A university group that studies conversation between people and machines needs a life-size android head and shoulders on a tabletop stand. It faces a seated person, talks, listens, follows them with its gaze and makes readable faces: surprise, doubt, a smile, a pout. It must see what it appears to look at, and notice a touch on the forehead. People will touch its soft face. Cost matters moderately: this is a mid-priced laboratory product, bought for its expression.

A technician must be able to take the face off for service and put it back undamaged. The group is still changing its microphones, so these and their amplifier must be exchangeable without opening the head. One control must stop all movement while the computer link stays alive. Power comes from the group's 24 V adapter with an XT60 plug, data from a server over USB-C.

| Need | Target or limit |
|---|---|
| Yearly volume | 100 |
| Size at rest, without adapter lead | within 300 x 300 mm, 480 mm high |
| Chin to crown | 180 to 230 mm |
| Mass | 3.5 kg at most |
| Head turn, nod, sideways tilt | ±40°, ±20°, ±12° at least |
| Speed of turn | 80°/s |
| Drop of lower teeth | 20 mm at least |
| Gaze sideways, up and down | ±25°, ±15° at least |
| Speed of gaze | 300°/s |
| Closing of the eyes in a blink | 0.15 s at most |
| Rise of brows, cheeks and mouth corners | 4 mm at least |
| Supply | 24 V, 240 W at most |
| Duty | 4 h a day, indoors, 15 to 30 °C |

The designer's answer:

I start by counting movements. The neck needs three and the jaw one. Doubt needs brows that move apart from each other and at each end, so four there. A smile is cheeks and mouth corners rising together, with the corners also drawn outward: two cheeks, two lifts, two swings. Speech adds four lip points, and blinking four lids. Each eye turns sideways by itself, but people never look up with one eye only, so the two share one pitch drive. That makes 25 drives: four strong ones for neck and jaw, 21 small ones for the face.

I set the head out from the eye line, with z up and the face towards -y. The eyes are 62 mm apart, chin to crown is 204 mm, and the eye line stands 315 mm above the table.

**Where 21 small motors go**

They could sit in the stand and pull the face by sleeved cables. Twenty-one sleeves of 2.5 mm side by side make a band 53 mm wide, which would have to twist with the neck and would add friction to every expression. I put the motors in the head instead. The harness through the neck then holds only power, data and servo leads; the five from the stand go through a 19 mm notch in the ring round the neck.

The face motors are bought micro servos of 23 x 12 mm, with 0.22 N m at stall. I allow a third of stall for lasting loads. They stand in two parallel walls, 38 mm apart over their outsides, and turn about the same direction as the levers, so a flat steel link joins most horns to their levers. Where the driven piece turns about an upright pin, at the eyes and mouth corners, a rod with ball ends does it.

**Holding up a bowed head**

I estimate 1.15 kg for the head, centred near the eye line. Bowed by 25°, that centre lies 22 cos 25° + 116 sin 25° = 69 mm ahead of the pitch axis, so the neck holds 1.15 x 9.81 x 0.069 = 0.78 N m. A mini servo of 1.1 N m gives 0.37 N m for good and loses. A 40 x 20 mm servo of 3.4 N m gives 1.13 N m, so I use three of those.

For yaw, the head could sit straight on the servo's output, but the bowed head also tips that shaft with about 0.64 N m. A turned aluminium spindle in two 20 x 32 x 7 mm ball bearings takes this: 0.64 N m over 7 mm is some 90 N on each. The servo hangs below, screwed to the spindle, and its hanger floats, so the two don't fight over alignment. Pitch and roll servos share one printed cradle. Each drives a folded 2.5 mm aluminium bracket, with a small bearing opposite the horn. Hard stops stand 4° beyond each working range.

The pedestal could carry the neck, but its back must open by 64 x 64 mm to reach plugs and fuses. Two Z-shaped legs of 3 mm aluminium carry the load to the base instead, and pedestal and shoulders become covers. The legs also take the converters' heat. The base is 29 mm of laminated bamboo, 230 mm across: about 0.85 kg where weight helps. Weight alone isn't enough: with 29 N over some 75 mm, against 423 mm of height, a push of roughly 5 N at the crown tips the stand. So three countersunk holes outside the pedestal take 5 x 50 mm wood screws, which come in the box and reach 18 mm into the table. The head mustn't run before they are in.

**A jaw that stretches skin**

I expect the skin to resist the open jaw with 0.6 to 1.0 N m, still to be tested. A 1.1 N m servo on the jaw's axis gives 0.37 N m for good. Through a 7 mm horn and a 25 mm crank it gives 1.1 x 25/7 / 3 = 1.3 N m, and 550 x 7/25 = 154°/s unloaded, of which I use 120. It pulls the left arm only, so a solid chin carries torque across to the right. The lower lip's links hang from horn pins that lie on the jaw's axis at rest, so the jaw doesn't work the lips by itself.

**Eyes that see**

A fixed camera in the chest would not show what the head seems to look at. I put one behind each pupil. The sensor head, 8 mm square, fits a 26 mm eyeball; its 28 mm USB board doesn't, and stands on a wing of the frame, which also keeps its heat out of the eye. The yaw rod's ball lies on the pitch axis, so that looking up doesn't turn the eye sideways. The lids are 1 mm shells, 0.4 mm off the eyeball. The upper comes down 38° and the lower rises 10°, and they meet 18° below the line of gaze.

**A face that comes off**

The skin is soft silicone, 2.5 mm thick, glued to a rigid shell where the face is still. If I glued it to the levers too, each service would tear it. Instead, 13 steel studs are bonded into the skin. Each drops into a cup in a lever or the jaw: the cup takes the shear and a magnet holds the stud in. With the microphones lifted off the ear, the skull off and the touch sensors unplugged, four screws free the mask, and it pulls forward whole. Three film sensors under the forehead skin feel touch.

**Making a hundred a year**

There are 29 different nylon pieces, and injection tools for them would not pay at this volume. They are sintered in PA12, and the bores that matter are reamed; most lever pivots are shoulder screws tightened onto brass inserts. Covers are sanded and painted. Eyeballs, teeth and lids are printed in resin for a smooth surface. Links are laser-cut stainless steel. Only the skin gets a mould: cavity, core, and two side slides for the ears.

**Power, leads and building it**

Stalled, the face takes 21 A at 6 V and neck and jaw 12 A at 7.4 V: (126 + 89)/0.93 + 5 W for the logic = 236 W. The stop switch cuts both converters and leaves the logic on. The harness crosses the neck behind its pivots in a service loop, tied at both ends.

Microphones hang over the right ear and plug into a small board that hangs below them. Both can be unplugged and changed without opening the head. The speaker sits in the pedestal and faces forward.

Column, eye module and brow module are built on the bench. The jaw's base goes onto the neck first and gets its drives there; eyes and brows are stacked on it. The controller, mask and skull follow.

**Check against the brief**

- Volume: 100 a year suits these processes. Cost: not costed.
- Size: met, about 260 mm wide with the ear leads, 230 deep, 423 high. Chin to crown: met, 204 mm.
- Mass: about 3.0 kg by estimate; to be weighed.
- Neck: met, ±45°, ±25°, ±15°. Turn speed: set to 90°/s, of 200 unloaded; to be tested.
- Teeth: met, 24 mm in the middle but barely over 20 at the row's ends, at 20° of jaw.
- Gaze: met, ±30° and ±20°. Speed: 600 and 400°/s unloaded; to be tested.
- Blink: from wide open, 52° at 600 x 12/17.5 = 410°/s is 0.13 s unloaded; to be tested under skin.
- Rise: the levers travel about 5 mm at brows and cheeks, 7 at the mouth corners; to be tested against the skin's pull.
- Readable faces: the drives for surprise, doubt, smile and pout are there; whether people recognise each is not shown, and has to be tested with viewers.
- Supply: 24 V, and 236 W by calculation with every drive stalled. That is a thin margin, and rests on converters of 93 %; to be tested.
- XT60, USB-C, sight along the gaze and exchangeable microphones: met. Forehead touch: the sensors are there; their response through the skin is to be tested.
- Stop: missed. It cuts every drive and leaves the link on, but the head may then sink onto its stops, as long as no springs balance it.
- Removable face: provided for; repeated removal to be tested. Duty and heat: to be tested.

Some weak spots remain. The neck is open and its pinch points are unguarded; the neck servos only give way at a set torque. There are no brakes, so without power the head may sink onto its stops. With the head turned, bowed and tilted and the jaw open, the jaw's arms clear the collar by only about 1 mm and the skin's edge brushes it. With a pad held and its servo stalled, I estimate 34 MPa in the worst lever, against 42 for the nylon; that needs a test. And the ear leads can snag: before release they need plugs that pull free at a light tug, with the loop still long enough for the head's turn.

Two of these I can't accept beside people who touch the face: the open neck and the sinking head.

The neck needs a guard against fingers, and a set torque too low to hurt one. The guard's form has to be worked out: it must follow turn, nod and tilt and leave the harness its loop, and its drag on the servos has to be tested. Over the collar it has no room when the head is turned, bowed and tilted with the jaw open, so the controller bars that pose; without power the head may still sink into it. The set torque can't go below the 0.78 N m that hold the bowed head until springs carry that weight.

Pitch and roll need springs that balance the head's weight, so that the friction of the servos' gears can hold it when the power goes. About the pitch axis the weight pulls forward with 0.25 N m upright and 0.78 N m bowed by 25°, and backward with 0.33 N m when the head leans back as far. About the roll axis, 91 mm below the eye line, it pulls with 0.27 N m at 15°. The springs' rates and fixing points have to be worked out from this; whether friction then holds the head at every angle has to be tested.

Guard, springs and pull-free plugs are not in the model that follows, and all three hold up its release.

design.py (build123d, millimetres) builds the pieces and their assembly, and ends with product, the parts list, where each made piece names the folder of its shop programs. Its other words: bodies: what moves as one, the first standing still; joins: how the copies of a body hold; joints: a tree, each at 0 in the pose drawn; loops: pins that close a linkage; cables: drawn only; order: each copy with the way it comes from, and how far; show: about six seconds of the product at work; bends: pressed aside as the other moves; yearly: how many are made in a year; spec: the ratings, loads, sizes and flows of such a product; drives: what moves each axis. Part 1 of 4:

FILE: design.py
"""Expressive android head on a tabletop stand: 25 servo drives under a silicone face."""

import math
from bisect import bisect
from collections import defaultdict, namedtuple
from functools import cache

from build123d import *


EYE_LINE, NECK_Y = 315, 10
TURN, TILT = -18, 2

# ---- Stand
BASE_D, BASE_T, BASE_EDGE = 230, 29, 1.5
FOOT_D, FOOT_H, FOOT_R = 20, 3, 96
HOLD_DOWN_R, HOLD_DOWN_ANGLES, HOLD_DOWN_HOLE = 100, (30, -30, 180), (5.5, 10.4)  # for wood screws 5x50 into the table: degrees from the front; diameters of hole and countersink
BASE_TOP = FOOT_H + BASE_T
RIM_T, PEDESTAL_WALL, COVER_WALL = 2.5, 2, 2.5
PEDESTAL_ROWS = [  # z, half width, y of the front, of the widest line and of the back, fullness of the front
    (BASE_TOP + RIM_T, 82, -82, 0, 82, 2), (37, 73, -73, 0, 75, 2), (43, 64, -64, 1, 68, 2), (53, 56, -55, 3, 62, 2),
    (70, 51, -45, 6, 59, 2.1), (95, 49, -36, 9, 58, 2.1), (125, 47, -33, 10, 57, 2.1), (150, 44, -33, 10, 54, 2)]
RIM_SCREW_R, RIM_SCREW_Z, RIM_BOSS, RIM_SCREW_ANGLES = 74, 36, 12, (38, -38, 115, -115, 180)  # degrees from the front
PANEL_Y, PANEL_W, PANEL_Z, PANEL_T = 64, 38, (54, 109), 4  # connector panel in the pedestal's back
USB_Z, SUPPLY_Z, STOP_Z, PANEL_SCREW_X, GROMMET = 61, 74, 90, 11.5, (-13, 103)
HATCH_W, HATCH_Z, HATCH_GAP, HATCH_SCREWS, HATCH_SEAT, HATCH_BOSS = 64, (50, 114), 0.3, [(27, 59), (27, 97)], 41, 3  # the panel is part of a hatch to the plugs and fuses; screws: x, z
VENT_W, INLETS, INLET_Z, OUTLETS, OUTLET_Z = 3, (23.5, 28.5), (65, 91), range(-54, 55, 12), (126, 144)  # x of the slots in the hatch; degrees from the back of those above it
SPEAKER_D, SPEAKER_T, SPEAKER_Y, SPEAKER_Z = 28, 5, -27, 130  # behind the breast
LEG_T, LEG_X, LEG_W, LEG_TOP, LEG_TOE, LEG_LIP = 3, 28, 44, 137, 54, 10  # two Z-shaped legs make the column
LEG_BOLTS = [(45, -13), (45, 13)]
BOLT_SINK_D, BOLT_SINK, CLINCH_HOLE = 12, 6, 6.4  # M5 from below into clinch nuts
CONVERTER, CONVERTER_Z, CONVERTER_PITCH = (36, 50, 16), 84, 30
POWER_BOARD, POWER_CORNER, POWER_HOLES, POWER_Y, SPACER_H, BOARD_T = (52, 84), 4, (44, 76), 8, 4, 1.6

CAPE_ROWS = [  # shoulder shell: degrees from the front, then radius from the neck and z, from the collar down
    (0, 41, 204, 41, 184, 43, 164, 58, 147, 69, 127, 75, 102), (25, 41, 204, 41, 184, 44, 164, 60, 148, 72, 129, 79, 104),
    (50, 42, 204, 42, 185, 47, 167, 67, 153, 84, 136, 97, 113), (68, 42, 205, 44, 188, 56, 172, 80, 159, 104, 144, 125, 124),
    (83, 43, 206, 48, 192, 64, 180, 89, 170, 114, 159, 139, 146), (97, 44, 206, 51, 195, 68, 185, 93, 176, 118, 167, 143, 157),
    (107, 44, 206, 51, 194, 68, 182, 91, 170, 115, 157, 138, 142), (120, 44, 205, 48, 190, 60, 174, 77, 156, 94, 136, 110, 114)]
COLLARBONE = [(0, 141, 0), (8, 140, 0.6), (22, 141, 3), (44, 145, 3), (67, 150, 2.5), (85, 155, 1.5), (105, 162, 0)]  # x, z of its crest, height
COLLARBONE_W, THROAT_PIT = 7, (147, 13, 9, 2)  # half width; the hollow between them: z, half width, half height, depth
COLLAR_LINE = [(-26, 169.5), (-21, 170.2), (-16.5, 173.5), (-12, 181.5), (-4, 190.5), (10, 195.5), (30, 198)]  # y, z
HEM_LINE = [(8, 111), (40, 120), (79, 129), (106, 139), (120, 150), (125, 166), (126, 180)]  # x, z
BACK_LINE = [(30, 26), (45, 27), (80, 42), (100, 60), (135, 60)]  # x, y
RIDGE_Y, HEM_FALL = 27, 0.35  # each shoulder rolls over its ridge, and behind it the hem falls
COLLAR_SCREW = (36, 44.5, 164, 25)  # degrees from the front, radius, z, degrees above level
SHOULDER_SCREW, SHOULDER_BOSS = (65, 19, 172), 5

# ---- Neck yaw (inside
YAW_BEARING = (20, 32, 7)  # 6804
SEAT_BORE, SPINDLE_D = YAW_BEARING[1] - 0.01, YAW_BEARING[0]  # a light press outside (M7), a push fit inside (h6)
SEAT_D, SEAT_LIP, SEAT_LIP_D, SEAT_SCREW_R = 54, 3, 29, 22
SEAT_H = SEAT_LIP + 2 * YAW_BEARING[2]
SEAT_TOP = LEG_TOP + SEAT_H
TABLE_D, TABLE_T, TABLE_TOP, SPINDLE_SHOULDER_D, SPINDLE_SINK_D = 68, 4, 166, 23, 6.8
SPINDLE_FLOAT, SPIGOT = 0.1, (5.9, 0.8)  # the servo's disc horn is centred by the spigot, and shuts the inner rings in from below, so that the head can be lifted
SPINDLE_L = TABLE_TOP - LEG_TOP - SEAT_LIP + SPINDLE_FLOAT
YAW_RANGE, YAW_STOP, YAW_STOP_R, YAW_STOP_ANGLE, YAW_STOP_HEAD = 45, 49, 29.5, 225, (5.5, 3)  # a screw's head under the table runs in a slot of the carrier
CARRIER_D, CARRIER_T, CARRIER_GRIP, CARRIER_RIM = 76, 7.5, 2.5, 167.5
HARNESS_R, HARNESS_ANGLE, HARNESS_W = 38.3, 145, 19  # the harness leaves the pedestal behind the left shoulder
HANGER_W, HANGER_T, HANGER_FLOAT, SLEEVE, SLEEVE_FLANGE = 46, 8, 0.8, (6, 10), (10, 1)  # the hanger floats on four flanged steel sleeves
TIE_W, TIE_T = 2.5, 1  # cable tie
STAND_TIE, HEAD_TIE, EAR_TIE = (17.6, 6.8), (27.2, 5.8), (3.4, 8.6)  # width and depth inside each loop
STAND_TIE_AT, HEAD_TIE_AT = (36.5, 156.5), (49.5, -67)  # of its middle: radius, z; y, z

# ---- Standard servo, 40 x 20 mm: its origin is on the output axis, under the lugs
Servo = namedtuple("Servo", "length width nose below above lug_t lug_out hole_out horn_face")
NECK_SERVO = Servo(40, 20, 10, 27, 10, 3, 7, 4, 18)
NECK_SERVO_HOLES = [(x, y) for x in (-NECK_SERVO.nose - NECK_SERVO.hole_out, NECK_SERVO.length - NECK_SERVO.nose + NECK_SERVO.hole_out) for y in (-5, 5)]
DISC_D, DISC_T, DISC_HOLE_R, NECK_NOTCH = 23, 4, 7, (3, 5)  # the notch lets the lead pass as the servo goes in
HANGER_Z = TABLE_TOP - SPINDLE_L - NECK_SERVO.horn_face + NECK_SERVO.lug_t

# ---- Neck pitch and roll
PITCH_Y, PITCH_Z, ROLL_Z = 22, -116, -91
BRACKET_T, YOKE_X, YOKE_Y, YOKE_FLOOR = 2.5, 27, (-6, 26), TABLE_TOP - EYE_LINE
YOKE_CHEEK = [(-6, -140), (-10, -132), (-10, -100), (-2, -92), (20, -92), (34, -107), (34, -124), (26, -140)]  # y, z
YOKE_SCREWS = (34, 18)
PITCH_RANGE, PITCH_STOP, STOP_R, STOP_PAD, STOP_SUNK = 25, 29, 18, (6, 4), 4
HEEL_L, HEEL_GAP, HEEL_ROOT = 4, 0.8, [(35, -115), (26, -133)]  # the cradle's heel: its sole, how far that stays over the table, y, z where it leaves the pitch servo's seat
ROLL_RANGE, ROLL_STOP, ROLL_STOP_X, ROLL_STOP_Y = 15, 19, (19, 25), (6, 11)
ROLL_Y, ROLL_TOP, ROLL_HALF, ROLL_END_R, HEAD_SCREWS, HEAD_SCREWS_Y = (-37, 38), -66, 19.5, 12, (30, 22), -15
IDLER, IDLER_SEAT, IDLER_FLOAT = (4, 8, 3), 7.99, 0.5  # MF84 flanged bearing, pressed in; it floats each way on its shoulder screw

# ---- Skin and skull
SKIN, SHELL = 2.5, 2
HEAD_ROWS = [  # z, half width, y of the front, of the widest line and of the back, fullness of the front
    (-96, 0, -67, -67, -67, 2), (-93, 15, -77, -62, -44, 2), (-86, 29, -83, -52, -12, 2), (-75, 43, -84, -37, 26, 2.1),
    (-60, 54, -85, -23, 58, 2.2), (-42, 61, -85, -13, 78, 2.6), (-22, 65, -82, -6, 90, 3), (0, 67, -78, 0, 96, 3.2),
    (22, 69, -80, 6, 99, 3), (45, 69, -78, 12, 97, 2.6), (65, 65, -70, 14, 89, 2.4), (85, 54, -54, 16, 75, 2.3),
    (100, 36, -31, 17, 56, 2.2), (108, 0, 17, 17, 17, 2)]
HEAD_CENTRE_Y, HEAD_HALF_W, HEAD_HALF_D = 8, 69, 90
NOSE_ROWS = [  # z, height of the ridge over the face, half width
    (-48, 0, 7), (-44, 1, 7), (-41, 3.5, 7), (-38, 8.5, 8), (-34, 13.5, 9.5), (-29, 15, 10.5), (-23, 13, 10), (-15, 8.5, 9),
    (-6, 4, 8.5), (2, 1.3, 8.5), (12, 0.4, 10), (22, 0, 12)]
NOSE_WING = (9.5, -32.5, 5.8, 6, 7)  # x, z, half width, half height, height
LIP_ROWS = [  # x, z of the upper lip's border, of the parting and of the lower lip's border, how far the lips stand out
    (0, -52, -58.5, -67.5, 3.8), (4, -51, -58, -67, 3.7), (9, -53, -58.5, -66, 3.1), (14, -56, -59, -63, 1.6),
    (18, -58.5, -59.5, -60.5, 0.2), (24, -58.5, -59.5, -60.5, 0)]
SWELLS = [  # x, z, half width, half height, height: cheeks, chin, the fold above it, muzzle, eye sockets, brow ridges
    (33, -28, 17, 16, 2), (0, -84, 16, 8, 1.5), (0, -72, 13, 5, -1.2), (0, -56, 19, 12, 1.5), (18, 0, 7, 9, -2.6),
    (32, 10, 15, 6, -0.9), (31, -13, 14, 4, -0.6), (47, -1, 6, 8, -0.6), (31, 21, 17, 6, 0.8)]
DIMPLES = [(19, -59.5, 3.5, 3.5, -1), (0, -47, 2.8, 4.5, -0.6), (6.5, -37.5, 3.2, 1.8, -3), (17.5, -33, 3, 6, -0.5)]  # mouth corners, philtrum, nostrils, nose creases
LID_MOUND = (20, 16.2, 17)  # half width, half depth, half height of the skin over each eyeball
LID_FOLD = (9.5, 22, 0.6)  # height over the pupil, radius, depth
EYE_TOP = [(-12.8, -2), (-8.5, 3.9), (0, 6.6), (8, 4.2), (12.8, -1)]  # from the pupil: outward, up
EYE_BOTTOM = [(12.8, -1.8), (8, -4.9), (0, -6.2), (-8, -5), (-12.8, -2.8)]
MOUTH_HALF, MOUTH_GAP, MOUTH_END = 17.5, 1.4, 0.7  # the slit ends in rounds, so that it doesn't tear on
EAR_AT, EAR_FACING = (73, 9, -15), (1, -0.36, -0.18)
EAR_LINE = [(-11, 19), (-4, 27), (5, 27), (12, 19), (13, 6), (9, -7), (3, -19), (-3, -27), (-10, -26), (-13, -17), (-13, 1)]  # back, up
EAR_ROWS = [(-15, 0.66, -4), (-10, 0.68, -4), (-6.5, 0.8, -2.5), (-4, 0.96, -0.5), (-2, 1, 0), (-0.6, 0.96, 0), (0, 0.9, 0)]  # out, size, back
SKIN_EDGE, EDGE_ROUND = [(-29, 120), (-32, 44), (29, 38), (30, -50), (-15, -75), (-54, -83), (-65, -106)], 10  # y, z; under the chin it ends clear of the roll bracket as the jaw opens
SKULL_HEM, SEAM = [(-60, -46), (40, -46), (100, -50)], 0.3
SIDE_SCREW, BACK_SCREW, SIDE_DIMPLE = (59.5, -15, 55), (17, 78, -24), (6, 9, 0.9)  # the side screw lies in an oval hollow: half width, half height, depth
SHELL_SCREWS, WING_Y, WING_H = [(50, 55), (55, 6)], (1, 9), 8  # x, z
SHELL_LIP = (33, (-42, 32))  # behind each ear the face shell runs on under the skull: y, z
EYE_WINDOW = [(9, 34), (54, 34), (55, 8), (55, -8), (49, -37.5), (25, -37.5), (23, -19), (11, -11)]  # x, z: in the face shell, round brow, eye and cheek
ANCHOR, ANCHOR_SUNK, ANCHOR_HOLES, STUD, MAGNET = (9, 0.4), 0.7, (1.2, 3.4), (5, 1.3), (5, 2)  # the skin's anchors: steel flange, its depth in the skin, its holes, its stud
BED_D, BEDS = 11, {"jaw": 2, "inner brow": 1, "outer brow": 0.7, "cheek": 0.7, "mouth corner": 0.8}  # the skin is so much thicker on its inside round each anchor; the lips are thick enough
PAD_D, PAD_T, PAD_GAP = 7.6, STUD[1] + MAGNET[1] + 0.8, 0.3  # a pad's face stays clear of the skin
TOUCH_SPOTS, TOUCH_D, TOUCH_T = [(0, 55), (45, 45), (-45, 45)], 14, 0.4  # x, z
MICROPHONE_SPOTS = [(-9, 20, 0.6), (9, 15, 0.6)]  # over the right ear: forward, up, out
EAR_BOARD, EAR_BOARD_CORNER, EAR_BOARD_AT, EAR_BOARD_LEAN = (34, 11), 1, (-80, 42, 195), 33

# ---- Face mechanism. Servos stand in two walls and turn about x.
MICRO = Servo(23, 12, 6, 16, 6.5, 2.5, 4.5, 2.5, 15.5)
MICRO_HOLES = (-MICRO.nose - MICRO.hole_out, MICRO.length - MICRO.nose + MICRO.hole_out)  # 28 mm apart
MICRO_CAP, HORN_T, SHORT, LONG = 10.5, 3, 7, 12
LEAD_UP, LEAD_NOTCH = 4.4, (2.4, 3.2)  # a lead leaves its case so far above the axis, and passes a notch in the window's corner as the servo goes in
MINI = Servo(35, 15, 7.5, 20, 9, 2.5, 6, 3.5, 17)  # the jaw's servo
MINI_HOLES = [(x, y) for x in (-MINI.nose - MINI.hole_out, MINI.length - MINI.nose + MINI.hole_out) for y in (-4, 4)]
WALL_X, WALL_T, PLAY = 19, 4, 0.2
WALL_IN = WALL_X - WALL_T
LUG_ROOM = 0.5  # at the ends of a sunk servo's lugs, so that the pockets of the two lip servos run into one
CRANK_X = WALL_X + MICRO.horn_face
FLOOR_T, EYE_SPLIT, BROW_SPLIT, FRAME_TOP = 3, -17.5, 37.5, 72
TAB_SCREWS = {EYE_SPLIT: [(-36, -9.5), (5, -11)], BROW_SPLIT: [(-36, 46), (5, 44)]}  # y, z
LINK_T, LINK_W, LINK_EYE, LINK_HOLE, PIVOT_HOLE, HUB_D, ARM_T = 1, 3, 3, 3.5, 4, 7, 3.5
JAW_LINK_T, JAW_LINK_W, JAW_LINK_EYE, JAW_LINK_HOLE, JAW_THREAD = 2, 5, 4.5, 5, 6
PIN_PILOT, SMALL_PILOT, PIVOT_PILOT, PILOT = 1.6, 1.7, 2.1, 2.3  # for thread-forming screws of 2, 2.2, 2.5 and 2.9 mm
PIN_THREAD, PIVOT_THREAD, SHORT_PIVOT, LONG_PIVOT = 4, 4, 16, 25  # lengths of the threads of link screws and pivots, and of the pivots' shoulders
PIVOT_INSERT, HEAD_INSERT = (2.5, 3.5, 4), (3, 4, 5)  # brass heat-set inserts: thread, hole, length
CONTROLLER, CONTROLLER_CORNER, CONTROLLER_Y, CONTROLLER_Z, CONTROLLER_HOLES = (80, 72), 6, 65, 22, (34, 64)

EYE_X, EYE_Y, EYE_R, IRIS_D, IRIS_Y = 31, -62, 13, 12, -10.6
EYE_BORES = [(23, -3.4), (18, -7), (12.4, -9.6)]  # diameter, y of the floor
EYE_BACK, EYE_ARM, BALL_FOOT, BALL_TOP, EYE_ROD, ROD_THREAD = 4, 7, 3.5, 2, 28, 8
CAMERA, CAMERA_Y, LENS_D = (8, 4), -5.4, 4.8
CAMERA_BOARD, CAMERA_BOARD_X, CAMERA_BOARD_HOLES = (28, 12, 1), 35, 23  # each camera's USB bridge stands behind a wing of the eye base, so that its heat stays out of the eyeball
CAMERA_SEAT, CAMERA_SOCKET, CAMERA_SOCKET_X = (5, 2, 1.5), (3, 6, 3), 6  # a seat under each end of that board: length, height, rim; its two sockets
LID_R, LID_T, LID_CRANK = 13.4, 1, 17.5
Lid = namedtuple("Lid", "front back crank inner outer swing")  # degrees up from the gaze: front edge, back edge, crank; x of the hubs at the two corners of the eye
UPPER_LID = Lid(20, 124, 115, (15.5, 17.5), (44.4, 45.8), [-14, 38])
LOWER_LID = Lid(-28, -110, -100, (13.5, 15.3), (46, 47.5), [-10, 10])
LID_RIM = (15.9, 6)  # radius and half width of the upper lid's margin, which bears the lashes and lifts the skin
EYE_POST, FRAME_EAR, OUTER_POST, FRAME_BAR, FRAME_CRANK = (7.3, 10.7), (10.9, 13.3), (47.7, 50.3), (16.5, 19.5), 18
POST_BEAM = ((-39, -33), (4.5, 11.5))  # y, z: carries the outer post
SHELF_T, FRAME_BAR_T, TONGUE_T, EYE_PIN, PIN_PRESS, PIN_RUN, PIN_PUSH = 3.5, 4, 6, (2, 12), 1.95, 2.01, 1.2
INNER_PIN, OUTER_PIN, PIN_HEAD = 10, 6, (3.5, 0.8)  # the lids' headed pins
KEEPER_GAP, KEEPER_T, KEEPER_H, KEEPER_Y = 0.3, 1, 6, (EYE_Y, EYE_Y + 4)  # the face shell stands behind each pin's head, so that it can't creep out
KEEPER_X = OUTER_POST[1] + PIN_HEAD[1] + KEEPER_GAP
BRIDGE_Y, BRIDGE_T, BRIDGE_KEY, BRIDGE_SCREWS = (-65, -49), 5, (12, 3, 1.5), (-62, -52)  # the inner posts' foot, the key that locates it on the shelf, and y of its screws

JAW_Y, JAW_Z, JAW_X, JAW_CRANK, JAW_RANGE = 0, -38, 20.5, 25, 20
JAW_HUB = 25  # it is set back, so that the lower lip's link screw passes 1.5 mm outside the pivot's head
JAW_PIN = (JAW_Y - JAW_CRANK * math.sin(math.radians(JAW_RANGE / 2)), JAW_Z - JAW_CRANK * math.cos(math.radians(JAW_RANGE / 2)))
JAW_CHEEK, CHIN_TOP = 17.5, -71.5  # x of the faces that bear the lower lip's levers; z of the beam that joins the arms
JAW_SIDE = [(JAW_Y, JAW_Z), (-3.5, -37), (-13, -50), (-30, -60), (-44, -65), (-56, CHIN_TOP), (-71, CHIN_TOP), (-71, -96), (-61, -96), (-40, -85), (-18, -75), (-4, -66)]  # y, z
JAW_PLAN = [(JAW_X, 10), (JAW_X + JAW_THREAD, 10), (JAW_X + JAW_THREAD, -20), (JAW_X + ARM_T, -32), (JAW_X + ARM_T, -58.5), (JAW_CHEEK, -58.5), (JAW_CHEEK, -66), (7, -71),
            (0, -71), (0, -61), (9, -60.5), (13, -58.5), (14, -56), (15.5, -42), (JAW_X, -29)]  # x, y
RELIEF_AT, RELIEF_D, RELIEF_RISE = (0, -49, -121.5), 40, 35  # a hollow under each arm, rising outward, passes over the collar when the head is turned and bowed with the jaw open
CHIN, CHIN_PAD = (24, -61, -81), (0, -84)  # half width; it lies before this y and below this z; x, z of its anchor
TEETH_Y, TEETH_H, TEETH_Z, TEETH_SCREW, OVERBITE = -76, 10, (-48.5, -69.5), (3.5, 6.5), 2
TEETH = [(2.7, 5.2), (7.6, 4.6), (11.3, 4), (14, 3.6)]  # x, width
ARCH = 0.045

BROW_PIVOT, UPPER_LIP_PIVOT, LIP_PIVOT, LIFT_PIVOT = (-44, 29), (-54, -41), (-63, -75), (-41, -55)
CHEEK_PIVOT = (-55, -24)  # above its pad, so that the cheek fills out as it rises
FRONT_SEAT, REAR_SEAT = 16.5, 23  # of the mouth's servos, so that the rear ones' links pass outside the others
INNER_HUB, OUTER_HUB = (WALL_X + PLAY, 27), (27 + PLAY, CRANK_X)
LIP_HUB, CHEEK_HUB, LIFT_HUB = (WALL_X + PLAY, 28.5), (WALL_X + PLAY, CRANK_X), (WALL_X + PLAY, 29.3)
LOWER_LIP_HUB = (JAW_CHEEK + PLAY, 28)
LIP_LINK_ANGLE, LIP_HORN_ANGLE = 45, 20  # the lower lip's link hangs from a pin on the jaw's axis, so that the jaw doesn't move the lip on it
LINKS = {"Short link": 22, "Lid link": 37, "Lift link": 11, "Lip link": 51, "Long link": 83, "Jaw link": 34}
polar = lambda at, radius, angle: (at[0] + radius * math.cos(math.radians(angle)), at[1] + radius * math.sin(math.radians(angle)))
Lever = namedtuple("Lever", "pivot hub pin knee pad swing foot", defaults=[0])  # pad: x, z on the skin; swing: degrees up and down; foot: the stem meets the pad so far below its middle
LEVERS = {
    "inner brow": Lever(BROW_PIVOT, INNER_HUB, (-44, 55), (20, -62, 26), (18, 22), [-8.5, 4.5]),
    "outer brow": Lever(BROW_PIVOT, OUTER_HUB, (-44, 39), (37, -56, 27), (44, 22), [-11, 5.5]),
    "cheek": Lever(CHEEK_PIVOT, CHEEK_HUB, (-52, -39), (30, -64, -26), (36, -28), [-13, 4]),
    "upper lip": Lever(UPPER_LIP_PIVOT, LIP_HUB, (-46, -26.5), (17, -72, -43), (9, -52), [-6, 3], -7),
    "lower lip": Lever(LIP_PIVOT, LOWER_LIP_HUB, polar((JAW_Y, JAW_Z), -LINKS["Lip link"], LIP_LINK_ANGLE), (17, -72, -76), (8, -66), [-4, 10], 8)}
STEM_W = 4.2
STEM = [(STEM_W, 6, 0), (STEM_W, 5, 0), (STEM_W, 4, 0)]  # a stem's sections at hub, knee and foot: width, height, degrees turned inward
STEMS = {  # the long stems widen into their hubs; those of the lips curve round the teeth, and their sections turn with them
    "inner brow": [(6, 6.5, 0), (5, 5.5, 0), (STEM_W, 4, 0)],
    "upper lip": [(7, 6, 0), (STEM_W, 5.5, 30), (STEM_W, 4.5, 45)],
    "lower lip": [(STEM_W, 6, 0), (STEM_W, 5.5, 45), (ARM_T, 4.5, 80)]}
CRANK_T = {"inner brow": 5.5}  # it carries the most torque
LIFT_PIN, LIFT_SWING = (LIFT_PIVOT[0] + 12, LIFT_PIVOT[1] + 1), [-11, 16]  # each mouth corner's lever stands in a rocker, which lifts it, and lowers it as the jaw opens
CORNER_AXIS, CORNER_KNEE, CORNER_BALL, CORNER_PAD = (11.5, -56), (25.5, -58.5), (38.5, -54), (25, -59.5)  # x, y of its upright pin, its knee and its rod's ball; x, z on the skin
CORNER_HUB, CORNER_SWING, CORNER_PIN, CORNER_PRESS, CORNER_RUN, CORNER_ROD = (-63, -55), [-9, 18], (3, 14), 2.95, 3.02, 70  # z; degrees in and out: the corner follows the face outward and back
lid_pin = lambda lid: polar((EYE_Y, 0), -LID_CRANK, -lid.crank)
Drive = namedtuple("Drive", "base at seat horn hand link pin tail lead", defaults=[1, 1])  # at: y, z of the servo's axis; hand: the side on which the horn stands; tail, lead: 1 if the case points back, if its lead leaves at the back
DRIVES = {
    "inner brow": Drive("brow", (-22, 62), WALL_X, SHORT, 1, "Short link", LEVERS["inner brow"].pin),
    "outer brow": Drive("brow", (-22, 46), WALL_X, SHORT, 1, "Short link", LEVERS["outer brow"].pin),
    "upper lid": Drive("eye", (-22, 29), WALL_X, LONG, 1, "Lid link", lid_pin(UPPER_LID)),
    "eye yaw": Drive("eye", (-22, SHORT), WALL_X, SHORT, 1, None, (-22, 0)),
    "lower lid": Drive("eye", (-22, -9), WALL_X, SHORT, 1, "Lid link", lid_pin(LOWER_LID)),
    "corner lift": Drive("jaw", (-22, -42), FRONT_SEAT, SHORT, -1, "Lift link", LIFT_PIN, -1),
    "upper lip": Drive("jaw", (-26, -26), FRONT_SEAT, SHORT, 1, "Short link", LEVERS["upper lip"].pin, -1),
    "mouth corner": Drive("jaw", (30, -38), REAR_SEAT, LONG, 1, None, polar((30, -38), LONG, -100), 1, -1),
    "cheek": Drive("jaw", (30, -23), REAR_SEAT, SHORT, 1, "Long link", LEVERS["cheek"].pin, 1, -1),
    "lower lip": Drive("jaw", polar((JAW_Y, JAW_Z), LONG, 90 + LIP_HORN_ANGLE), FRONT_SEAT, LONG, 1, "Lip link", LEVERS["lower lip"].pin)}
EYE_PITCH = Drive("eye", (21, 30), -WALL_IN, LONG, 1, "Long link", (EYE_Y, FRAME_CRANK))
JAW_DRIVE = Drive("jaw", (34, -55.2), JAW_X + JAW_THREAD - MINI.horn_face, SHORT, 1, "Jaw link", JAW_PIN, -1)
SIDES = {"left": 1, "right": -1}

# ---- Sockets
PAIRED_SOCKETS = {  # on the controller: x, z of the left one
    "inner brow": (8.5, 54), "outer brow": (8.5, 46), "upper lid": (8.5, 39.5), "eye yaw": (10.2, 14.5), "upper lip": (23, 11.5), "lower lid": (33, 11.5),
    "corner lift": (23, 5), "lower lip": (33, 5), "cheek": (23, -1.5), "mouth corner": (33, -1.5), "camera": (24, 18), "touch": (33, 43)}
SOCKETS = {
    **{f"{hand} {kind}": (side * x, z) for kind, (x, z) in PAIRED_SOCKETS.items() for hand, side in SIDES.items()},
    "jaw": (0, 14.5), "eye pitch": (-29, EYE_PITCH.at[1] + LEAD_UP), "middle touch": (0, 54), "neck pitch": (-11.1, 7.5), "neck yaw": (0, 7.5), "neck roll": (11.1, 7.5),
    "usb": (-7.5, 1), "link": (4.7, 1), "neck power": (-4.3, -7.5), "face power": (8.2, -7.7)}
POWER_SOCKETS = {  # on the power board: x, y; all that are plugged through the hatch stand in its rear half
    "supply": (-7.5, 34), "stop": (6, 35.5), "face converter": (20, -18), "neck converter": (-20, -18), "link": (0, 15), "speaker": (9.5, 22.5),
    "ear signal": (-7.5, 22.5), "ear supply": (1, 22.5)}
EAR_SOCKETS = {"microphone": (14.5, 3.7), "signal": (13.5, -1.6), "supply": (-13.5, 0)}  # along and across the ear board
EAR_LEADS = {"supply": ("GND", "+3V3"), "signal": ("GND", "MIDDLE", "EAR")}  # from pin 1, alike on both boards: the leads run pin for pin

X, Y, Z = Vector(1, 0, 0), Vector(0, 1, 0), Vector(0, 0, 1)
UP, DOWN = (Align.CENTER, Align.CENTER, Align.MIN), (Align.CENTER, Align.CENTER, Align.MAX)
CUT, KEEP = Mode.SUBTRACT, Mode.INTERSECT


# ======== Features that many pieces use

def block(xs, ys, zs, mode=Mode.ADD):
    with Locations(Vector(*(sum(span) / 2 for span in (xs, ys, zs)))):
        Box(*(abs(b - a) for a, b in (xs, ys, zs)), mode=mode)


def peg(at, along, d, length, mode=Mode.ADD):
    with Locations(Plane(at, z_dir=along)):
        Cylinder(d / 2, length, align=UP, mode=mode)


def bore(at, along, d, depth, lead=0.3):
    """A hole from a face, with a lead-in; none where a screw's shoulder must seat."""
    with Locations(Plane(at, z_dir=along)):
        Cylinder(d / 2, depth, align=UP, mode=CUT)
        if lead:
            Cone(d / 2 + lead, d / 2, lead, align=UP, mode=CUT)


def slab(sketch, x0, x1, mode=Mode.ADD):
    """Extrudes a side view (y, z) from x0 to x1."""
    extrude(Plane.YZ.offset(x0) * sketch, amount=x1 - x0, dir=X, mode=mode)


def outline(*corners, radius=0):
    with BuildSketch() as sketch:
        Polygon(*(corners if sum(a[0] * b[1] - a[1] * b[0] for a, b in zip(corners, corners[1:] + corners[:1])) > 0 else corners[::-1]), align=None)
        if radius:
            fillet(sketch.vertices(), radius)
    return sketch.sketch


def strap(*rounds):
    """The outline of a lever: circles (u, v, radius), each joined to the next by tangents."""
    with BuildSketch() as sketch:
        for (u, v, r), (p, q, s) in zip(rounds, rounds[1:]):
            heading, spread = math.atan2(q - v, p - u), math.acos((r - s) / math.hypot(p - u, q - v))
            Polygon(*[(a + c * math.cos(heading + k * spread), b + c * math.sin(heading + k * spread)) for a, b, c, k in ((u, v, r, -1), (p, q, s, -1), (p, q, s, 1), (u, v, r, 1))], align=None)
        for u, v, r in rounds:
            with Locations((u, v)):
                Circle(r)
    return sketch.sketch


def turned(*corners, about=Axis.Z):
    """Revolves a section of (radius, z)."""
    revolve(Plane.XZ * outline(*corners), about)


def around(radius, angle, z=0, y=0):
    """The point that lies angle degrees from the front, on a circle about (0, y)."""
    return Vector(radius * math.sin(math.radians(angle)), y - radius * math.cos(math.radians(angle)), z)


def corners(width, depth):
    return [(u * width / 2, v * depth / 2) for u in (-1, 1) for v in (-1, 1)]


def left_or_right(part, side):
    return part if side > 0 else mirror(part, Plane.YZ)


# ======== Sculpted surfaces

def curve(rows):
    """Natural cubic spline through rows; gives the other columns for a value of the first."""
    xs, bends, ups = [r[0] for r in rows], [[0] * (len(rows[0]) - 1)], [0]
    for a, b, c in zip(rows, rows[1:], rows[2:]):
        p, q = b[0] - a[0], c[0] - b[0]
        pivot = 2 * (p + q) - p * ups[-1]
        bends.append([(6 * ((w - v) / q - (v - u) / p) - p * m) / pivot for u, v, w, m in zip(a[1:], b[1:], c[1:], bends[-1])])
        ups.append(q / pivot)
    bends.append(bends[0])
    for k in range(len(rows) - 2, 0, -1):
        bends[k] = [m - ups[k] * n for m, n in zip(bends[k], bends[k + 1])]

    def at(x):
        k = min(max(bisect(xs, x) - 1, 0), len(xs) - 2)
        step = xs[k + 1] - xs[k]
        t = min(max((x - xs[k]) / step, 0), 1)
        return [(1 - t) * u + t * v + step ** 2 / 6 * (((1 - t) ** 3 - 1 + t) * m + (t ** 3 - t) * n) for u, v, m, n in zip(rows[k][1:], rows[k + 1][1:], bends[k], bends[k + 1])]
    return at


def both_sides(rows):
    return [(-r[0], *r[1:]) for r in rows[::-1] if r[0]] + list(rows)


def steps(*rows):
    """Values from the first to the last of rows (value, step), at steps that change gently."""
    xs = [r[0] for r in rows]
    out = xs[:1]
    while out[-1] < xs[-1]:
        k = bisect(xs, out[-1]) - 1
        out.append(out[-1] + rows[k][1] + (rows[k + 1][1] - rows[k][1]) * (out[-1] - xs[k]) / (xs[k + 1] - xs[k]))
    return [xs[0] + (v - xs[0]) * (xs[-1] - xs[0]) / (out[-1] - xs[0]) for v in out]


def fan(*rows):
    half = steps(*rows)
    return [-a for a in half[:0:-1]] + half


def bell(*u, full=1):
    return math.exp(-sum(v * v for v in u) ** full)


def oval(row, angle, back):
    """The point of a level section that lies angle degrees from the front; back: the fullness of its rear half."""
    half, front, mid, rear, full = row
    s, c = math.sin(math.radians(angle)), math.cos(math.radians(angle))
    n, depth = (full, mid - front) if c > 0 else (back, rear - mid)
    r = (abs(s) ** n + abs(c) ** n) ** (-1 / n)
    return half * r * s, mid - depth * r * c


def lofted(rings, angles):
    return Solid.make_loft([Wire([Edge.make_spline(ring[:-1], periodic=True, parameters=list(angles))]) for ring in rings])


HEAD_MID, HEAD_HALF_H = (HEAD_ROWS[-1][0] + HEAD_ROWS[0][0]) / 2, (HEAD_ROWS[-1][0] - HEAD_ROWS[0][0]) / 2
latitude = lambda z: math.degrees(math.asin((z - HEAD_MID) / HEAD_HALF_H))
head_row, nose_row, lip_row = curve([(latitude(r[0]), *r[1:]) for r in HEAD_ROWS]), curve(NOSE_ROWS), curve(both_sides(LIP_ROWS))


def swelling(rows, x, z):
    return sum(high * bell((x - centre) / wide, (z - level) / tall) for at, level, wide, tall, high in rows for centre in {at, -at})


def face(x, y, z):
    """The y of the skin's outside, once nose, lips, cheeks and lids stand on the plain head."""
    (high, wide), (wing_x, wing_z, wing_w, wing_h, wing) = nose_row(z), NOSE_WING
    wings = sum(wing * bell((x - s * wing_x) / wing_w, (z - wing_z) / wing_h, full=1.7) for s in (1, -1))
    out = math.hypot(high * bell(x / wide, full=1.15), wings) + swelling(SWELLS + DIMPLES, x, z) - y
    top, part, low, pout = lip_row(x)
    upper, lower = top - 1.5, (part + low) / 2  # the lips' crests
    if z > part:
        out += pout * (bell((z - upper) / 4.5) if z > upper else 1 - 0.75 * ((upper - z) / max(upper - part, 2)) ** 2)
    else:
        out += pout * (0.85 * bell((z - lower) / max(lower - low, 2), full=1.4) if z < lower else 0.85 - 0.6 * ((z - lower) / (part - lower)) ** 2)
    across, (wide, deep, tall), (fold_z, fold_r, fold) = abs(x) - EYE_X, LID_MOUND, LID_FOLD
    ring = (across / wide) ** 2 + (z / tall) ** 2
    mound = deep * (1 - ring / 2 - ring ** 2 / 4) - EYE_Y
    out = max(out, mound) + max(4 - abs(out - mound), 0) ** 3 / 96  # blended over 4 mm
    return fold * bell((z - fold_z + across ** 2 / (2 * fold_r)) / 1.3) * bell(across / 14, full=3) - out


def underside(x, y, z):
    """The same for the skin's inside, which follows only the broad forms."""
    return y - swelling(SWELLS + [(0, -25, 8, 11, 10), (EYE_X - 12, -2, 6, 7, -4), (EYE_X + 12, -1, 6, 7, -2)], x, z)


def sunk(point, depth):
    """A point of the head's surface, moved in by depth."""
    centre, halves = (0, HEAD_CENTRE_Y, HEAD_MID), (HEAD_HALF_W, HEAD_HALF_D, HEAD_HALF_H)
    return tuple(c + (v - c) * (1 - depth / h) for v, c, h in zip(point, centre, halves))


@cache
def head_form(depth=0, relief=None):
    """The head as one solid, depth under its surface."""
    if relief is face:
        levels = steps((-87, 5), (-55, 2.5), (-44, 0.9), (-20, 0.7), (-12, 1.2), (-6, 0.8), (4, 0.7), (14, 2.5), (30, 6), (87, 7))
        angles = fan((0, 1.2), (18, 1.2), (35, 1.8), (55, 6), (90, 10), (180, 14))
    else:
        levels, angles = steps((-87, 7), (-55, 3.5), (10, 3), (30, 7), (87, 8)), fan((0, 3.5), (40, 5), (90, 11), (180, 15))
    rings = []
    for level in levels:
        z = HEAD_MID + HEAD_HALF_H * math.sin(math.radians(level))
        plain = [(*oval(head_row(level), a, 2.2), bell(a / 70, full=4) * bell((level + 15) / 62, full=8)) for a in angles]
        rings.append([sunk((x, y + (relief(x, y, z) - y) * share if relief else y, z), depth) for x, y, share in plain])
    return lofted(rings, angles)


def under_skin(x, z):
    """The plane that touches the skin's inside at x, z; its normal points into the head."""
    def spot(u, w):
        u, w = u / (1 - SKIN / HEAD_HALF_W), HEAD_MID + (w - HEAD_MID) / (1 - SKIN / HEAD_HALF_H)
        half, front, mid, _, full = head_row(latitude(w))
        return Vector(sunk((u, underside(u, mid - (mid - front) * (1 - abs(u / half) ** full) ** (1 / full), w), w), SKIN))
    across = spot(x + 2, z) - spot(x - 2, z)
    return Plane(spot(x, z), x_dir=across, z_dir=(spot(x, z + 2) - spot(x, z - 2)).cross(across))


def anchor_plane(kind, x, z):
    """The face of an anchor's bed in the skin."""
    return under_skin(x, z).offset(BEDS.get(kind, 0))


def anchor_bed(plane):
    """Takes the room of an anchor's bed, which widens into the skin."""
    with Locations(plane):
        Cone(BED_D / 2 + 2 * SKIN, BED_D / 2, SKIN, align=DOWN, mode=CUT)


@cache
def pedestal_form(wall=0):
    """The pedestal's flare, or with a wall the room in it."""
    row, angles, rings = curve([(k, *r) for k, r in enumerate(PEDESTAL_ROWS)]), range(-180, 181, 15), []
    for k in range(4 if wall else 0, 3 * len(PEDESTAL_ROWS) - 2):
        z, half, front, mid, back, full = row(k / 3)
        rise, widen = (b - a for a, b in zip(row(k / 3 - 0.05)[:2], row(k / 3 + 0.05)[:2]))
        inward, down = (wall * v / math.hypot(rise, widen) for v in (rise, -widen))
        rings.append([(*oval((half - inward, front + inward, mid, back - inward, full), a, 2), z - down + (wall if z >= PEDESTAL_ROWS[-1][0] else 0)) for a in angles])
    return lofted(rings, angles)


def cape_form():
    """Collar, collarbones, breast and shoulders as one wall, lofted through upright sections round the neck."""
    row, bone, marks, sections = curve(both_sides(CAPE_ROWS)), curve(both_sides(COLLARBONE)), [0.02 + 0.205 * k for k in range(25)], []
    pit_z, pit_w, pit_h, pit = THROAT_PIT

    def spot(angle, t):
        v = row(angle)
        radius, z = curve([(k, v[2 * k], v[2 * k + 1]) for k in range(6)])(t)
        at = around(radius, angle, z, NECK_Y)
        crest, high = bone(at.X)
        relief = high * bell((z - crest) / COLLARBONE_W) - pit * bell(at.X / pit_w, (z - pit_z) / pit_h)
        return at + (Z - Y).normalized() * relief * bell(angle / 85, full=8)
    for angle in fan((0, 6), (60, 6), (85, 3.5), (119, 4)):
        outer, side = [spot(angle, t) for t in marks], around(1, angle + 90)
        normals = [(spot(angle + 0.1, t) - spot(angle - 0.1, t)).cross(spot(angle, t + 0.01) - spot(angle, t - 0.01)).normalized() for t in marks]
        inner = [p + (n - side * n.dot(side)) * (COVER_WALL / (1 - n.dot(side) ** 2)) for p, n in zip(outer, normals)]
        sections.append(Wire([Edge.make_spline(outer, parameters=marks), Edge.make_line(outer[-1], inner[-1]), Edge.make_spline(inner[::-1], parameters=marks), Edge.make_line(inner[0], outer[0])]))
    return Solid.make_loft(sections)


# ======== Stand

RIM_SCREWS = [around(RIM_SCREW_R, a) for a in RIM_SCREW_ANGLES]
BASE_BOLTS = [(s * x, NECK_Y + y) for s in (1, -1) for x, y in LEG_BOLTS]
POWER_SCREWS = [(x, POWER_Y + y) for x, y in corners(*POWER_HOLES)]
SEAT_SCREWS, CARRIER_SCREWS = ([around(SEAT_SCREW_R, a + 90 * k) for k in range(4)] for a in (45, 0))
DISC_HOLES = [around(DISC_HOLE_R, 45 + 90 * k) for k in range(4)]
EAR_TIE_AT = Vector(GROMMET[0], PANEL_Y - PANEL_T - 4, GROMMET[1] - 2.6)
RIM_PILOT, BOARD_PILOT, BOLT_HOLE = (2.8, 19), (2.1, 13), 5.5  # diameter, depth


def collar_plane(side):
    """At a collar screw, on the shell's surface; the normal points out."""
    angle, radius, z, slope = COLLAR_SCREW
    return Plane(around(radius, side * angle, z, NECK_Y), z_dir=around(1, side * angle, math.tan(math.radians(slope))))


def make_base():
    with BuildPart() as part:
        Cylinder(BASE_D / 2, BASE_T, align=UP)
        fillet(part.edges().filter_by(GeomType.CIRCLE), BASE_EDGE)
        for spots, (d, depth) in (([(p.X, p.Y) for p in RIM_SCREWS], RIM_PILOT), (POWER_SCREWS, BOARD_PILOT)):
            with Locations(*[(x, y, BASE_T) for x, y in spots]):
                Hole(d / 2, depth)
        with Locations(*[Plane((x, y, 0), z_dir=-Z) for x, y in BASE_BOLTS]):
            CounterBoreHole(BOLT_HOLE / 2, BOLT_SINK_D / 2, BOLT_SINK)
        with Locations(*[around(HOLD_DOWN_R, a, BASE_T) for a in HOLD_DOWN_ANGLES]):
            CounterSinkHole(HOLD_DOWN_HOLE[0] / 2, HOLD_DOWN_HOLE[1] / 2, counter_sink_angle=90)
    return part.part


def hatch_outline(gap=0):
    with BuildSketch(Plane.XZ.offset(-25)) as sketch:
        with Locations((0, sum(HATCH_Z) / 2)):
            RectangleRounded(HATCH_W - 2 * gap, HATCH_Z[1] - HATCH_Z[0] - 2 * gap, 5 - gap)
    return sketch.sketch


def make_pedestal():
    outside, room = pedestal_form(), pedestal_form(PEDESTAL_WALL)
    speaker_boss = Solid.make_cylinder(SPEAKER_D / 2 + 1.5, 15, Plane((0, SPEAKER_Y + 3, SPEAKER_Z), z_dir=-Y))
    screw_bosses = [Solid.make_cylinder(RIM_BOSS / 2, 20, Plane(p + Z * (BASE_TOP - 1))) for p in RIM_SCREWS]
    foot = Solid.extrude(room.faces().sort_by(Axis.Z)[0], -Z * 10)
    with BuildPart() as lugs:  # for the hatch
        for x, z in both_sides(HATCH_SCREWS):
            block((x - math.copysign(3.5, x), math.copysign(60, x)), (HATCH_SEAT - 8, HATCH_SEAT), (z - 4, z + 4))
            bore((x, HATCH_SEAT, z), -Y, PILOT, 8)
        add(pedestal_form(PEDESTAL_WALL / 2), mode=KEEP)
    with BuildPart() as part:
        add(outside)
        extrude(outside.faces().sort_by(Axis.Z)[0], amount=RIM_T, dir=-Z)
        add(room - speaker_boss - screw_bosses, mode=CUT)
        add(foot - screw_bosses, mode=CUT)
        extrude(hatch_outline(), amount=50, dir=Y, mode=CUT)
        add(lugs.part)
        for angle in OUTLETS:  # warm air leaves here
            with BuildSketch(Plane(around(35, 180 + angle, sum(OUTLET_Z) / 2, NECK_Y), x_dir=Z, z_dir=around(1, 180 + angle))):
                SlotOverall(OUTLET_Z[1] - OUTLET_Z[0], VENT_W)
            extrude(amount=20, mode=CUT)
        bore((0, SPEAKER_Y + 3, SPEAKER_Z), -Y, SPEAKER_D + 0.3, 3)
        peg((0, SPEAKER_Y, SPEAKER_Z), -Y, SPEAKER_D - 4, 2, CUT)
        with Locations(Plane((0, SPEAKER_Y, SPEAKER_Z), z_dir=Y)), PolarLocations(6.5, 6):
            Cylinder(2, 12, align=DOWN, mode=CUT)
        for p in RIM_SCREWS:
            peg(p + Z * RIM_SCREW_Z, Z, 8.2, 6, CUT)
        with Locations(*[p + Z * RIM_SCREW_Z for p in RIM_SCREWS]):
            CounterSinkHole(2.25, 4, 6, 90)
    return part.part


def make_hatch():
    """A part of the pedestal's back, with the connector panel and the inlets for cooling air."""
    tie_x, _, tie_z = EAR_TIE_AT
    with BuildPart() as bosses:
        for x, z in both_sides(HATCH_SCREWS):
            peg((x, HATCH_SEAT, z), Y, 8.6, 20)
    with BuildPart() as part:
        add(pedestal_form())
        with BuildSketch(Plane.XZ.offset(-PANEL_Y)):
            with Locations((0, sum(PANEL_Z) / 2)):
                RectangleRounded(PANEL_W, PANEL_Z[1] - PANEL_Z[0], 5)
        extrude(amount=18, taper=-6)
        extrude(hatch_outline(HATCH_GAP), amount=50, dir=Y, mode=KEEP)
        add(pedestal_form(PEDESTAL_WALL) - bosses.part, mode=CUT)
        block((2 - PANEL_W / 2, PANEL_W / 2 - 2), (40, PANEL_Y - PANEL_T), (PANEL_Z[0] + 2, PANEL_Z[1] - 1), CUT)
        for z, opening in ((SUPPLY_Z, (16.4, 8.4)), (USB_Z, (12.4, 7.4)), (STOP_Z, (13.4, 13.4))):
            with Locations(Plane((0, PANEL_Y, z), x_dir=X, z_dir=Y)):
                Box(*opening, 2 * PANEL_T + 1, mode=CUT)
            for s in (1, -1):
                bore((s * PANEL_SCREW_X, PANEL_Y, z), -Y, PIN_PILOT, PANEL_T + 1)
        bore((GROMMET[0], PANEL_Y, GROMMET[1]), -Y, 6, PANEL_T + 1)
        block((tie_x - 3, tie_x + 3), (PANEL_Y - PANEL_T - 1.6, PANEL_Y - PANEL_T), (tie_z - 7, tie_z - 1.2))  # the ear's wires are tied to this tongue
        extrude(Plane.XZ.offset(1.5 + PANEL_T - PANEL_Y) * strap((tie_x, tie_z - 2.7, 1.5), (tie_x, tie_z - 0.6, 1.5)), amount=5, dir=-Y)
        for x, z in both_sides(HATCH_SCREWS):
            peg((x, HATCH_SEAT + HATCH_BOSS, z), Y, 6.2, 20, CUT)
            bore((x, HATCH_SEAT, z), Y, 3.2, HATCH_BOSS)
        with BuildSketch(Plane.XZ.offset(-HATCH_SEAT)):
            with Locations(*[(s * x, sum(INLET_Z) / 2) for x in INLETS for s in (1, -1)]):
                SlotOverall(INLET_Z[1] - INLET_Z[0], VENT_W, rotation=90)
        extrude(amount=-25, mode=CUT)
    return part.part


def bent_section(path, thickness):
    """A sheet seen along its bends: path is its middle line, and the inside radius is one thickness."""
    with BuildSketch() as sketch:
        with BuildLine():
            FilletPolyline(*path, radius=1.5 * thickness)
        trace(line_width=thickness)
    return sketch.sketch


LEG_PATH = [(LEG_TOE, BASE_TOP + LEG_T / 2), (LEG_X + LEG_T / 2, BASE_TOP + LEG_T / 2), (LEG_X + LEG_T / 2, LEG_TOP - LEG_T / 2), (LEG_LIP, LEG_TOP - LEG_T / 2)]
LEG_TOP_HOLES = [(p.X, p.Y) for p in SEAT_SCREWS if p.X > 0]
CONVERTER_HOLES = [CONVERTER_Z + s * CONVERTER_PITCH / 2 for s in (-1, 1)]


def make_column_leg():
    with BuildPart() as part:
        extrude(Plane.XZ * bent_section(LEG_PATH, LEG_T), amount=LEG_W / 2, both=True)
        with Locations(*[(x, y, BASE_TOP + LEG_T) for x, y in LEG_BOLTS]):
            Hole(CLINCH_HOLE / 2, LEG_T)
        with Locations(*[(x, y, LEG_TOP) for x, y in LEG_TOP_HOLES]):
            Hole(1.7, LEG_T)
        peg((0, 0, LEG_TOP), -Z, DISC_D + 2, LEG_T, CUT)  # room for the yaw servo's horn
        for z in CONVERTER_HOLES:
            peg((LEG_X, 0, z), X, 3.4, LEG_T, CUT)
    return part.part


SEAT_CHAMFER, SPINDLE_SEAT = 0.5, 2 * YAW_BEARING[2] + SPINDLE_FLOAT
YAW_STOP_AT = around(YAW_STOP_R, YAW_STOP_ANGLE)
TABLE_HOLES = [*corners(*YOKE_SCREWS), (YAW_STOP_AT.X, YAW_STOP_AT.Y)]


def make_neck_seat():
    out, seat, lip, c = SEAT_D / 2, SEAT_BORE / 2, SEAT_LIP_D / 2, SEAT_CHAMFER
    with BuildPart() as part:
        turned((lip, 0), (out, 0), (out, SEAT_H - c), (out - c, SEAT_H), (seat + c, SEAT_H), (seat, SEAT_H - c), (seat, SEAT_LIP), (lip, SEAT_LIP))
        with Locations(*[p + Z * SEAT_H for p in SEAT_SCREWS + CARRIER_SCREWS]):  # M3
            Hole(1.5)
    return part.part


def make_spindle():
    shaft, shoulder, table, seats, c = SPINDLE_D / 2, SPINDLE_SHOULDER_D / 2, TABLE_D / 2, SPINDLE_SEAT, SEAT_CHAMFER
    under = SPINDLE_L - TABLE_T
    with BuildPart() as part:
        turned((0, -SPIGOT[1]), (SPIGOT[0] / 2 - 0.3, -SPIGOT[1]), (SPIGOT[0] / 2, 0.3 - SPIGOT[1]), (SPIGOT[0] / 2, 0),
               (shaft - c, 0), (shaft, c), (shaft, seats), (shoulder, seats), (shoulder, under), (table - c, under), (table, under + c), (table, SPINDLE_L), (0, SPINDLE_L))
        with Locations(*[p + Z * SPINDLE_L for p in DISC_HOLES]):
            CounterSinkHole(1.7, SPINDLE_SINK_D / 2, counter_sink_angle=90)
        with Locations(*[(x, y, SPINDLE_L) for x, y in TABLE_HOLES]):  # M3
            Hole(1.5)
    return part.part

def make_servo_hanger():
    """The yaw servo's torque arm, drawn on the yaw axis with the servo's tail toward +x.

    The servo hangs on the spindle, which alone locates it. The hanger is free to float on three sleeves, and bears on the fourth in a slot that points at the axis."""
    s, keyed = NECK_SERVO, SEAT_SCREWS[0]
    with BuildPart() as part:
        with BuildSketch():
            RectangleRounded(HANGER_W, HANGER_W, 7)
            with Locations((s.length / 2 - s.nose, 0)):
                RectangleRounded(s.length + 2 * s.lug_out + 2, s.width + 6, 5)
                Rectangle(s.length + 2 * PLAY, s.width + 2 * PLAY, mode=CUT)
            Circle(DISC_D / 2 + 0.8, mode=CUT)
            with Locations(keyed):
                SlotCenterToCenter(2 * HANGER_FLOAT, SLEEVE[0] + 0.1, rotation=math.degrees(math.atan2(keyed.Y, keyed.X)), mode=CUT)
        extrude(amount=HANGER_T)
        for p in SEAT_SCREWS[1:]:
            bore(p, Z, SLEEVE[0] + 2 * HANGER_FLOAT, HANGER_T)
        for x, y in NECK_SERVO_HOLES:
            bore((x, y, 0), Z, PILOT, HANGER_T)
    return part.part


STAND_TIE_PLANE = Plane(around(STAND_TIE_AT[0], HARNESS_ANGLE, STAND_TIE_AT[1]), x_dir=around(1, HARNESS_ANGLE - 90), z_dir=Z)


def tie_loop(width, depth, thickness):
    with BuildSketch() as sketch:
        RectangleRounded(width + 2 * thickness, depth + 2 * thickness, 1.5 + thickness)
        RectangleRounded(width, depth, 1.5, mode=CUT)
    return sketch.sketch


def make_shoulder_carrier():
    """The black ring in the collar: it caps the pedestal, holds the bearings down and carries the shoulder shell."""
    out, floor, top = CARRIER_D / 2, PEDESTAL_ROWS[-1][0] + 1, SEAT_TOP + CARRIER_T
    skirt, rim, lid = SEAT_D / 2 + PLAY, TABLE_D / 2 + 0.8, PEDESTAL_ROWS[-1][1] - 1
    x, y, z = SHOULDER_SCREW
    with BuildPart() as part:
        turned((SEAT_LIP_D / 2, SEAT_TOP), (skirt, SEAT_TOP), (skirt, floor + 0.5), (skirt + 0.5, floor), (lid, floor), (lid, floor + 2), (out, floor + 2), (out, CARRIER_RIM),
               (rim, CARRIER_RIM), (rim, top), (SEAT_LIP_D / 2, top))
        for s in (1, -1):
            root, tip = (s * (out - 2), y - NECK_Y), (s * x, y - NECK_Y)
            extrude(Plane.XZ.offset(NECK_Y - y) * outline((root[0], floor + 1), (tip[0] + s * 5, z - 10), (tip[0] + s * 5, z), (tip[0] - s * 8, z), (root[0], top)), amount=6, both=True)
            bore((*tip, z), -Z, PILOT, 9)
            collar = collar_plane(s).offset(-SHOULDER_BOSS)
            at = collar.origin - Y * NECK_Y
            peg(at, -collar.z_dir, 8, 4)
            peg(at, collar.z_dir, 11, 6, CUT)
            bore(at, -collar.z_dir, PILOT, 9.5)
        peg((0, 0, top), Z, 2 * rim, 10, CUT)
        with Locations(*[p + Z * top for p in CARRIER_SCREWS]):
            CounterBoreHole(1.7, 3.1, CARRIER_T - CARRIER_GRIP, CARRIER_T)
        with BuildSketch(Plane.XY.offset(top)):  # the stop screw's head meets its ends YAW_STOP degrees from the front
            ends = YAW_STOP - math.degrees(0.3 / YAW_STOP_R)
            SlotArc(Edge.make_circle(YAW_STOP_R, Plane.XY, YAW_STOP_ANGLE - 90 - ends, YAW_STOP_ANGLE - 90 + ends), YAW_STOP_HEAD[0] + 0.6)
        extrude(amount=-YAW_STOP_HEAD[1], mode=CUT)
        with BuildSketch(Plane(around(HARNESS_R + 4, HARNESS_ANGLE, floor), x_dir=around(1, HARNESS_ANGLE + 90), z_dir=Z)):  # notch for the harness
            RectangleRounded(HARNESS_W, 12, 0.5)
        extrude(amount=20, mode=CUT)
        extrude(STAND_TIE_PLANE * tie_loop(*STAND_TIE, TIE_T + 0.8), amount=TIE_W / 2 + 0.5, both=True, mode=CUT)  # tunnel for the cable tie
    return part.part


def make_shoulder_shell():
    cape, (x, y, z) = cape_form(), SHOULDER_SCREW
    with BuildPart() as part:
        add(cape)
        with BuildSketch(Plane.XZ.offset(-RIDGE_Y), mode=Mode.PRIVATE) as breast:
            with BuildLine():
                hem = Spline(HEM_LINE)
                mirror(about=Plane.YZ)
                TangentArc(HEM_LINE[0], (-HEM_LINE[0][0], HEM_LINE[0][1]), tangent=-(hem % 0))
                Polyline(HEM_LINE[-1], (HEM_LINE[-1][0], 220), (-HEM_LINE[-1][0], 220), (-HEM_LINE[-1][0], HEM_LINE[-1][1]))
            make_face()
        add(extrude(breast.sketch, amount=150, dir=-Y, mode=Mode.PRIVATE) + extrude(breast.sketch, amount=60, dir=Y - Z * HEM_FALL, mode=Mode.PRIVATE), mode=KEEP)
        with BuildSketch(Plane.YZ):
            with BuildLine():
                Spline(COLLAR_LINE)
                Polyline(COLLAR_LINE[-1], (60, 199), (60, 220), (-60, 220), (-60, COLLAR_LINE[0][1]), COLLAR_LINE[0])
            make_face()
        extrude(amount=60, both=True, mode=CUT)
        extrude(outline(*both_sides(BACK_LINE), (135, 120), (-135, 120)), amount=220, mode=CUT)
        for s in (1, -1):
            post = Solid.make_cylinder(5, 25, Plane((s * x, y, z))) - Pos(0, 0, 1) * cape  # it ends inside the wall
            add(post.solids().sort_by(Axis.Z)[0])
            peg((s * x, y, z + SHOULDER_BOSS), Z, 7, 20, CUT)
            bore((s * x, y, z), Z, 3.2, SHOULDER_BOSS)
            collar = collar_plane(s)
            peg(collar.offset(-1.5).origin, -collar.z_dir, 8, SHOULDER_BOSS - 1.5)
            peg(collar.offset(-0.8).origin, collar.z_dir, 6.2, 5, CUT)
            peg(collar.origin, -collar.z_dir, 3.2, SHOULDER_BOSS, CUT)
    return part.part


def bare_board(size, corner, holes=None):
    with BuildPart() as part:
        with BuildSketch():
            RectangleRounded(*size, corner)
            if holes:
                with GridLocations(*holes, 2, 2):
                    Circle(1.6, mode=CUT)
        extrude(amount=BOARD_T)
    return part.part


def make_power_board():
    return bare_board(POWER_BOARD, POWER_CORNER, POWER_HOLES)


def make_controller_board():
    return bare_board(CONTROLLER, CONTROLLER_CORNER, CONTROLLER_HOLES)


def make_ear_board():
    return bare_board(EAR_BOARD, EAR_BOARD_CORNER)


# ======== Neck

YOKE_PATH = [(s * (YOKE_X + BRACKET_T / 2), z) for s, z in ((-1, -85), (-1, YOKE_FLOOR + BRACKET_T / 2), (1, YOKE_FLOOR + BRACKET_T / 2), (1, -85))]
ROLL_PATH = [(y, z) for y, z in ((ROLL_Y[0] - BRACKET_T / 2, -110), (ROLL_Y[0] - BRACKET_T / 2, ROLL_TOP - BRACKET_T / 2), (ROLL_Y[1] + BRACKET_T / 2, ROLL_TOP - BRACKET_T / 2), (ROLL_Y[1] + BRACKET_T / 2, -110))]
CHEEK_CORNER, SEAT_PAD, SEAT_PAD_Y = 5, (2 * ROLL_HALF, 47, 5), -8
HEAD_BOLTS = [(x, HEAD_SCREWS_Y + y) for x, y in corners(*HEAD_SCREWS)]


def yoke_cheek():
    with BuildSketch() as sketch:
        add(outline((YOKE_Y[0], YOKE_FLOOR), *YOKE_CHEEK, (YOKE_Y[1], YOKE_FLOOR)))
        fillet(sketch.vertices().filter_by(lambda v: v.Y > YOKE_FLOOR), CHEEK_CORNER)
    return sketch.sketch


def stop_slot():
    """The padded pin meets its ends PITCH_STOP degrees from upright."""
    with BuildSketch() as sketch:
        SlotArc(Edge.make_circle(STOP_R, Plane((PITCH_Y, PITCH_Z, 0)), 181.5 - PITCH_STOP, 178.5 + PITCH_STOP), STOP_PAD[0] + 1)
    return sketch.sketch


def make_pitch_yoke():
    with BuildPart() as part:
        extrude(Plane.XZ * bent_section(YOKE_PATH, BRACKET_T), amount=40, both=True)
        slab(yoke_cheek(), -40, 40, KEEP)
        with Locations(*[(x, NECK_Y + y, YOKE_FLOOR + BRACKET_T) for x, y in corners(*YOKE_SCREWS)]):
            Hole(1.7, BRACKET_T)
        for p in DISC_HOLES:
            peg((YOKE_X, PITCH_Y + p.X, PITCH_Z + p.Y), X, 3.4, BRACKET_T, CUT)
        peg((-YOKE_X, PITCH_Y, PITCH_Z), -X, IDLER_SEAT, BRACKET_T, CUT)
        slab(stop_slot(), -YOKE_X - BRACKET_T, -YOKE_X, CUT)
    return part.part


def make_roll_bracket():
    with BuildPart() as part:
        slab(bent_section(ROLL_PATH, BRACKET_T), -ROLL_END_R, ROLL_END_R)
        with BuildSketch(Plane.XZ):
            with Locations((0, ROLL_Z + 30)):
                SlotCenterToCenter(60, 2 * ROLL_END_R, rotation=90)
        extrude(amount=60, both=True, mode=KEEP)
        with BuildSketch(Plane.XY.offset(ROLL_TOP)):  # head to neck: four M3 on 30 x 22 mm
            with Locations((0, SEAT_PAD_Y)):
                RectangleRounded(*SEAT_PAD)
        extrude(amount=-BRACKET_T)
        with Locations(*[(x, y, ROLL_TOP) for x, y in HEAD_BOLTS]):
            Hole(1.7, BRACKET_T)
        for p in DISC_HOLES:
            peg((p.X, ROLL_Y[0], ROLL_Z + p.Y), -Y, 3.4, BRACKET_T, CUT)
        peg((0, ROLL_Y[1], ROLL_Z), Y, IDLER_SEAT, BRACKET_T, CUT)
    return part.part


PITCH_SERVO = Plane((YOKE_X - NECK_SERVO.horn_face, PITCH_Y, PITCH_Z), x_dir=Z, z_dir=X)
ROLL_SERVO = Plane((0, ROLL_Y[0] + NECK_SERVO.horn_face, ROLL_Z), x_dir=-Z, z_dir=-Y)
STOP_AT = Vector(1 - YOKE_X, PITCH_Y - STOP_R, PITCH_Z)
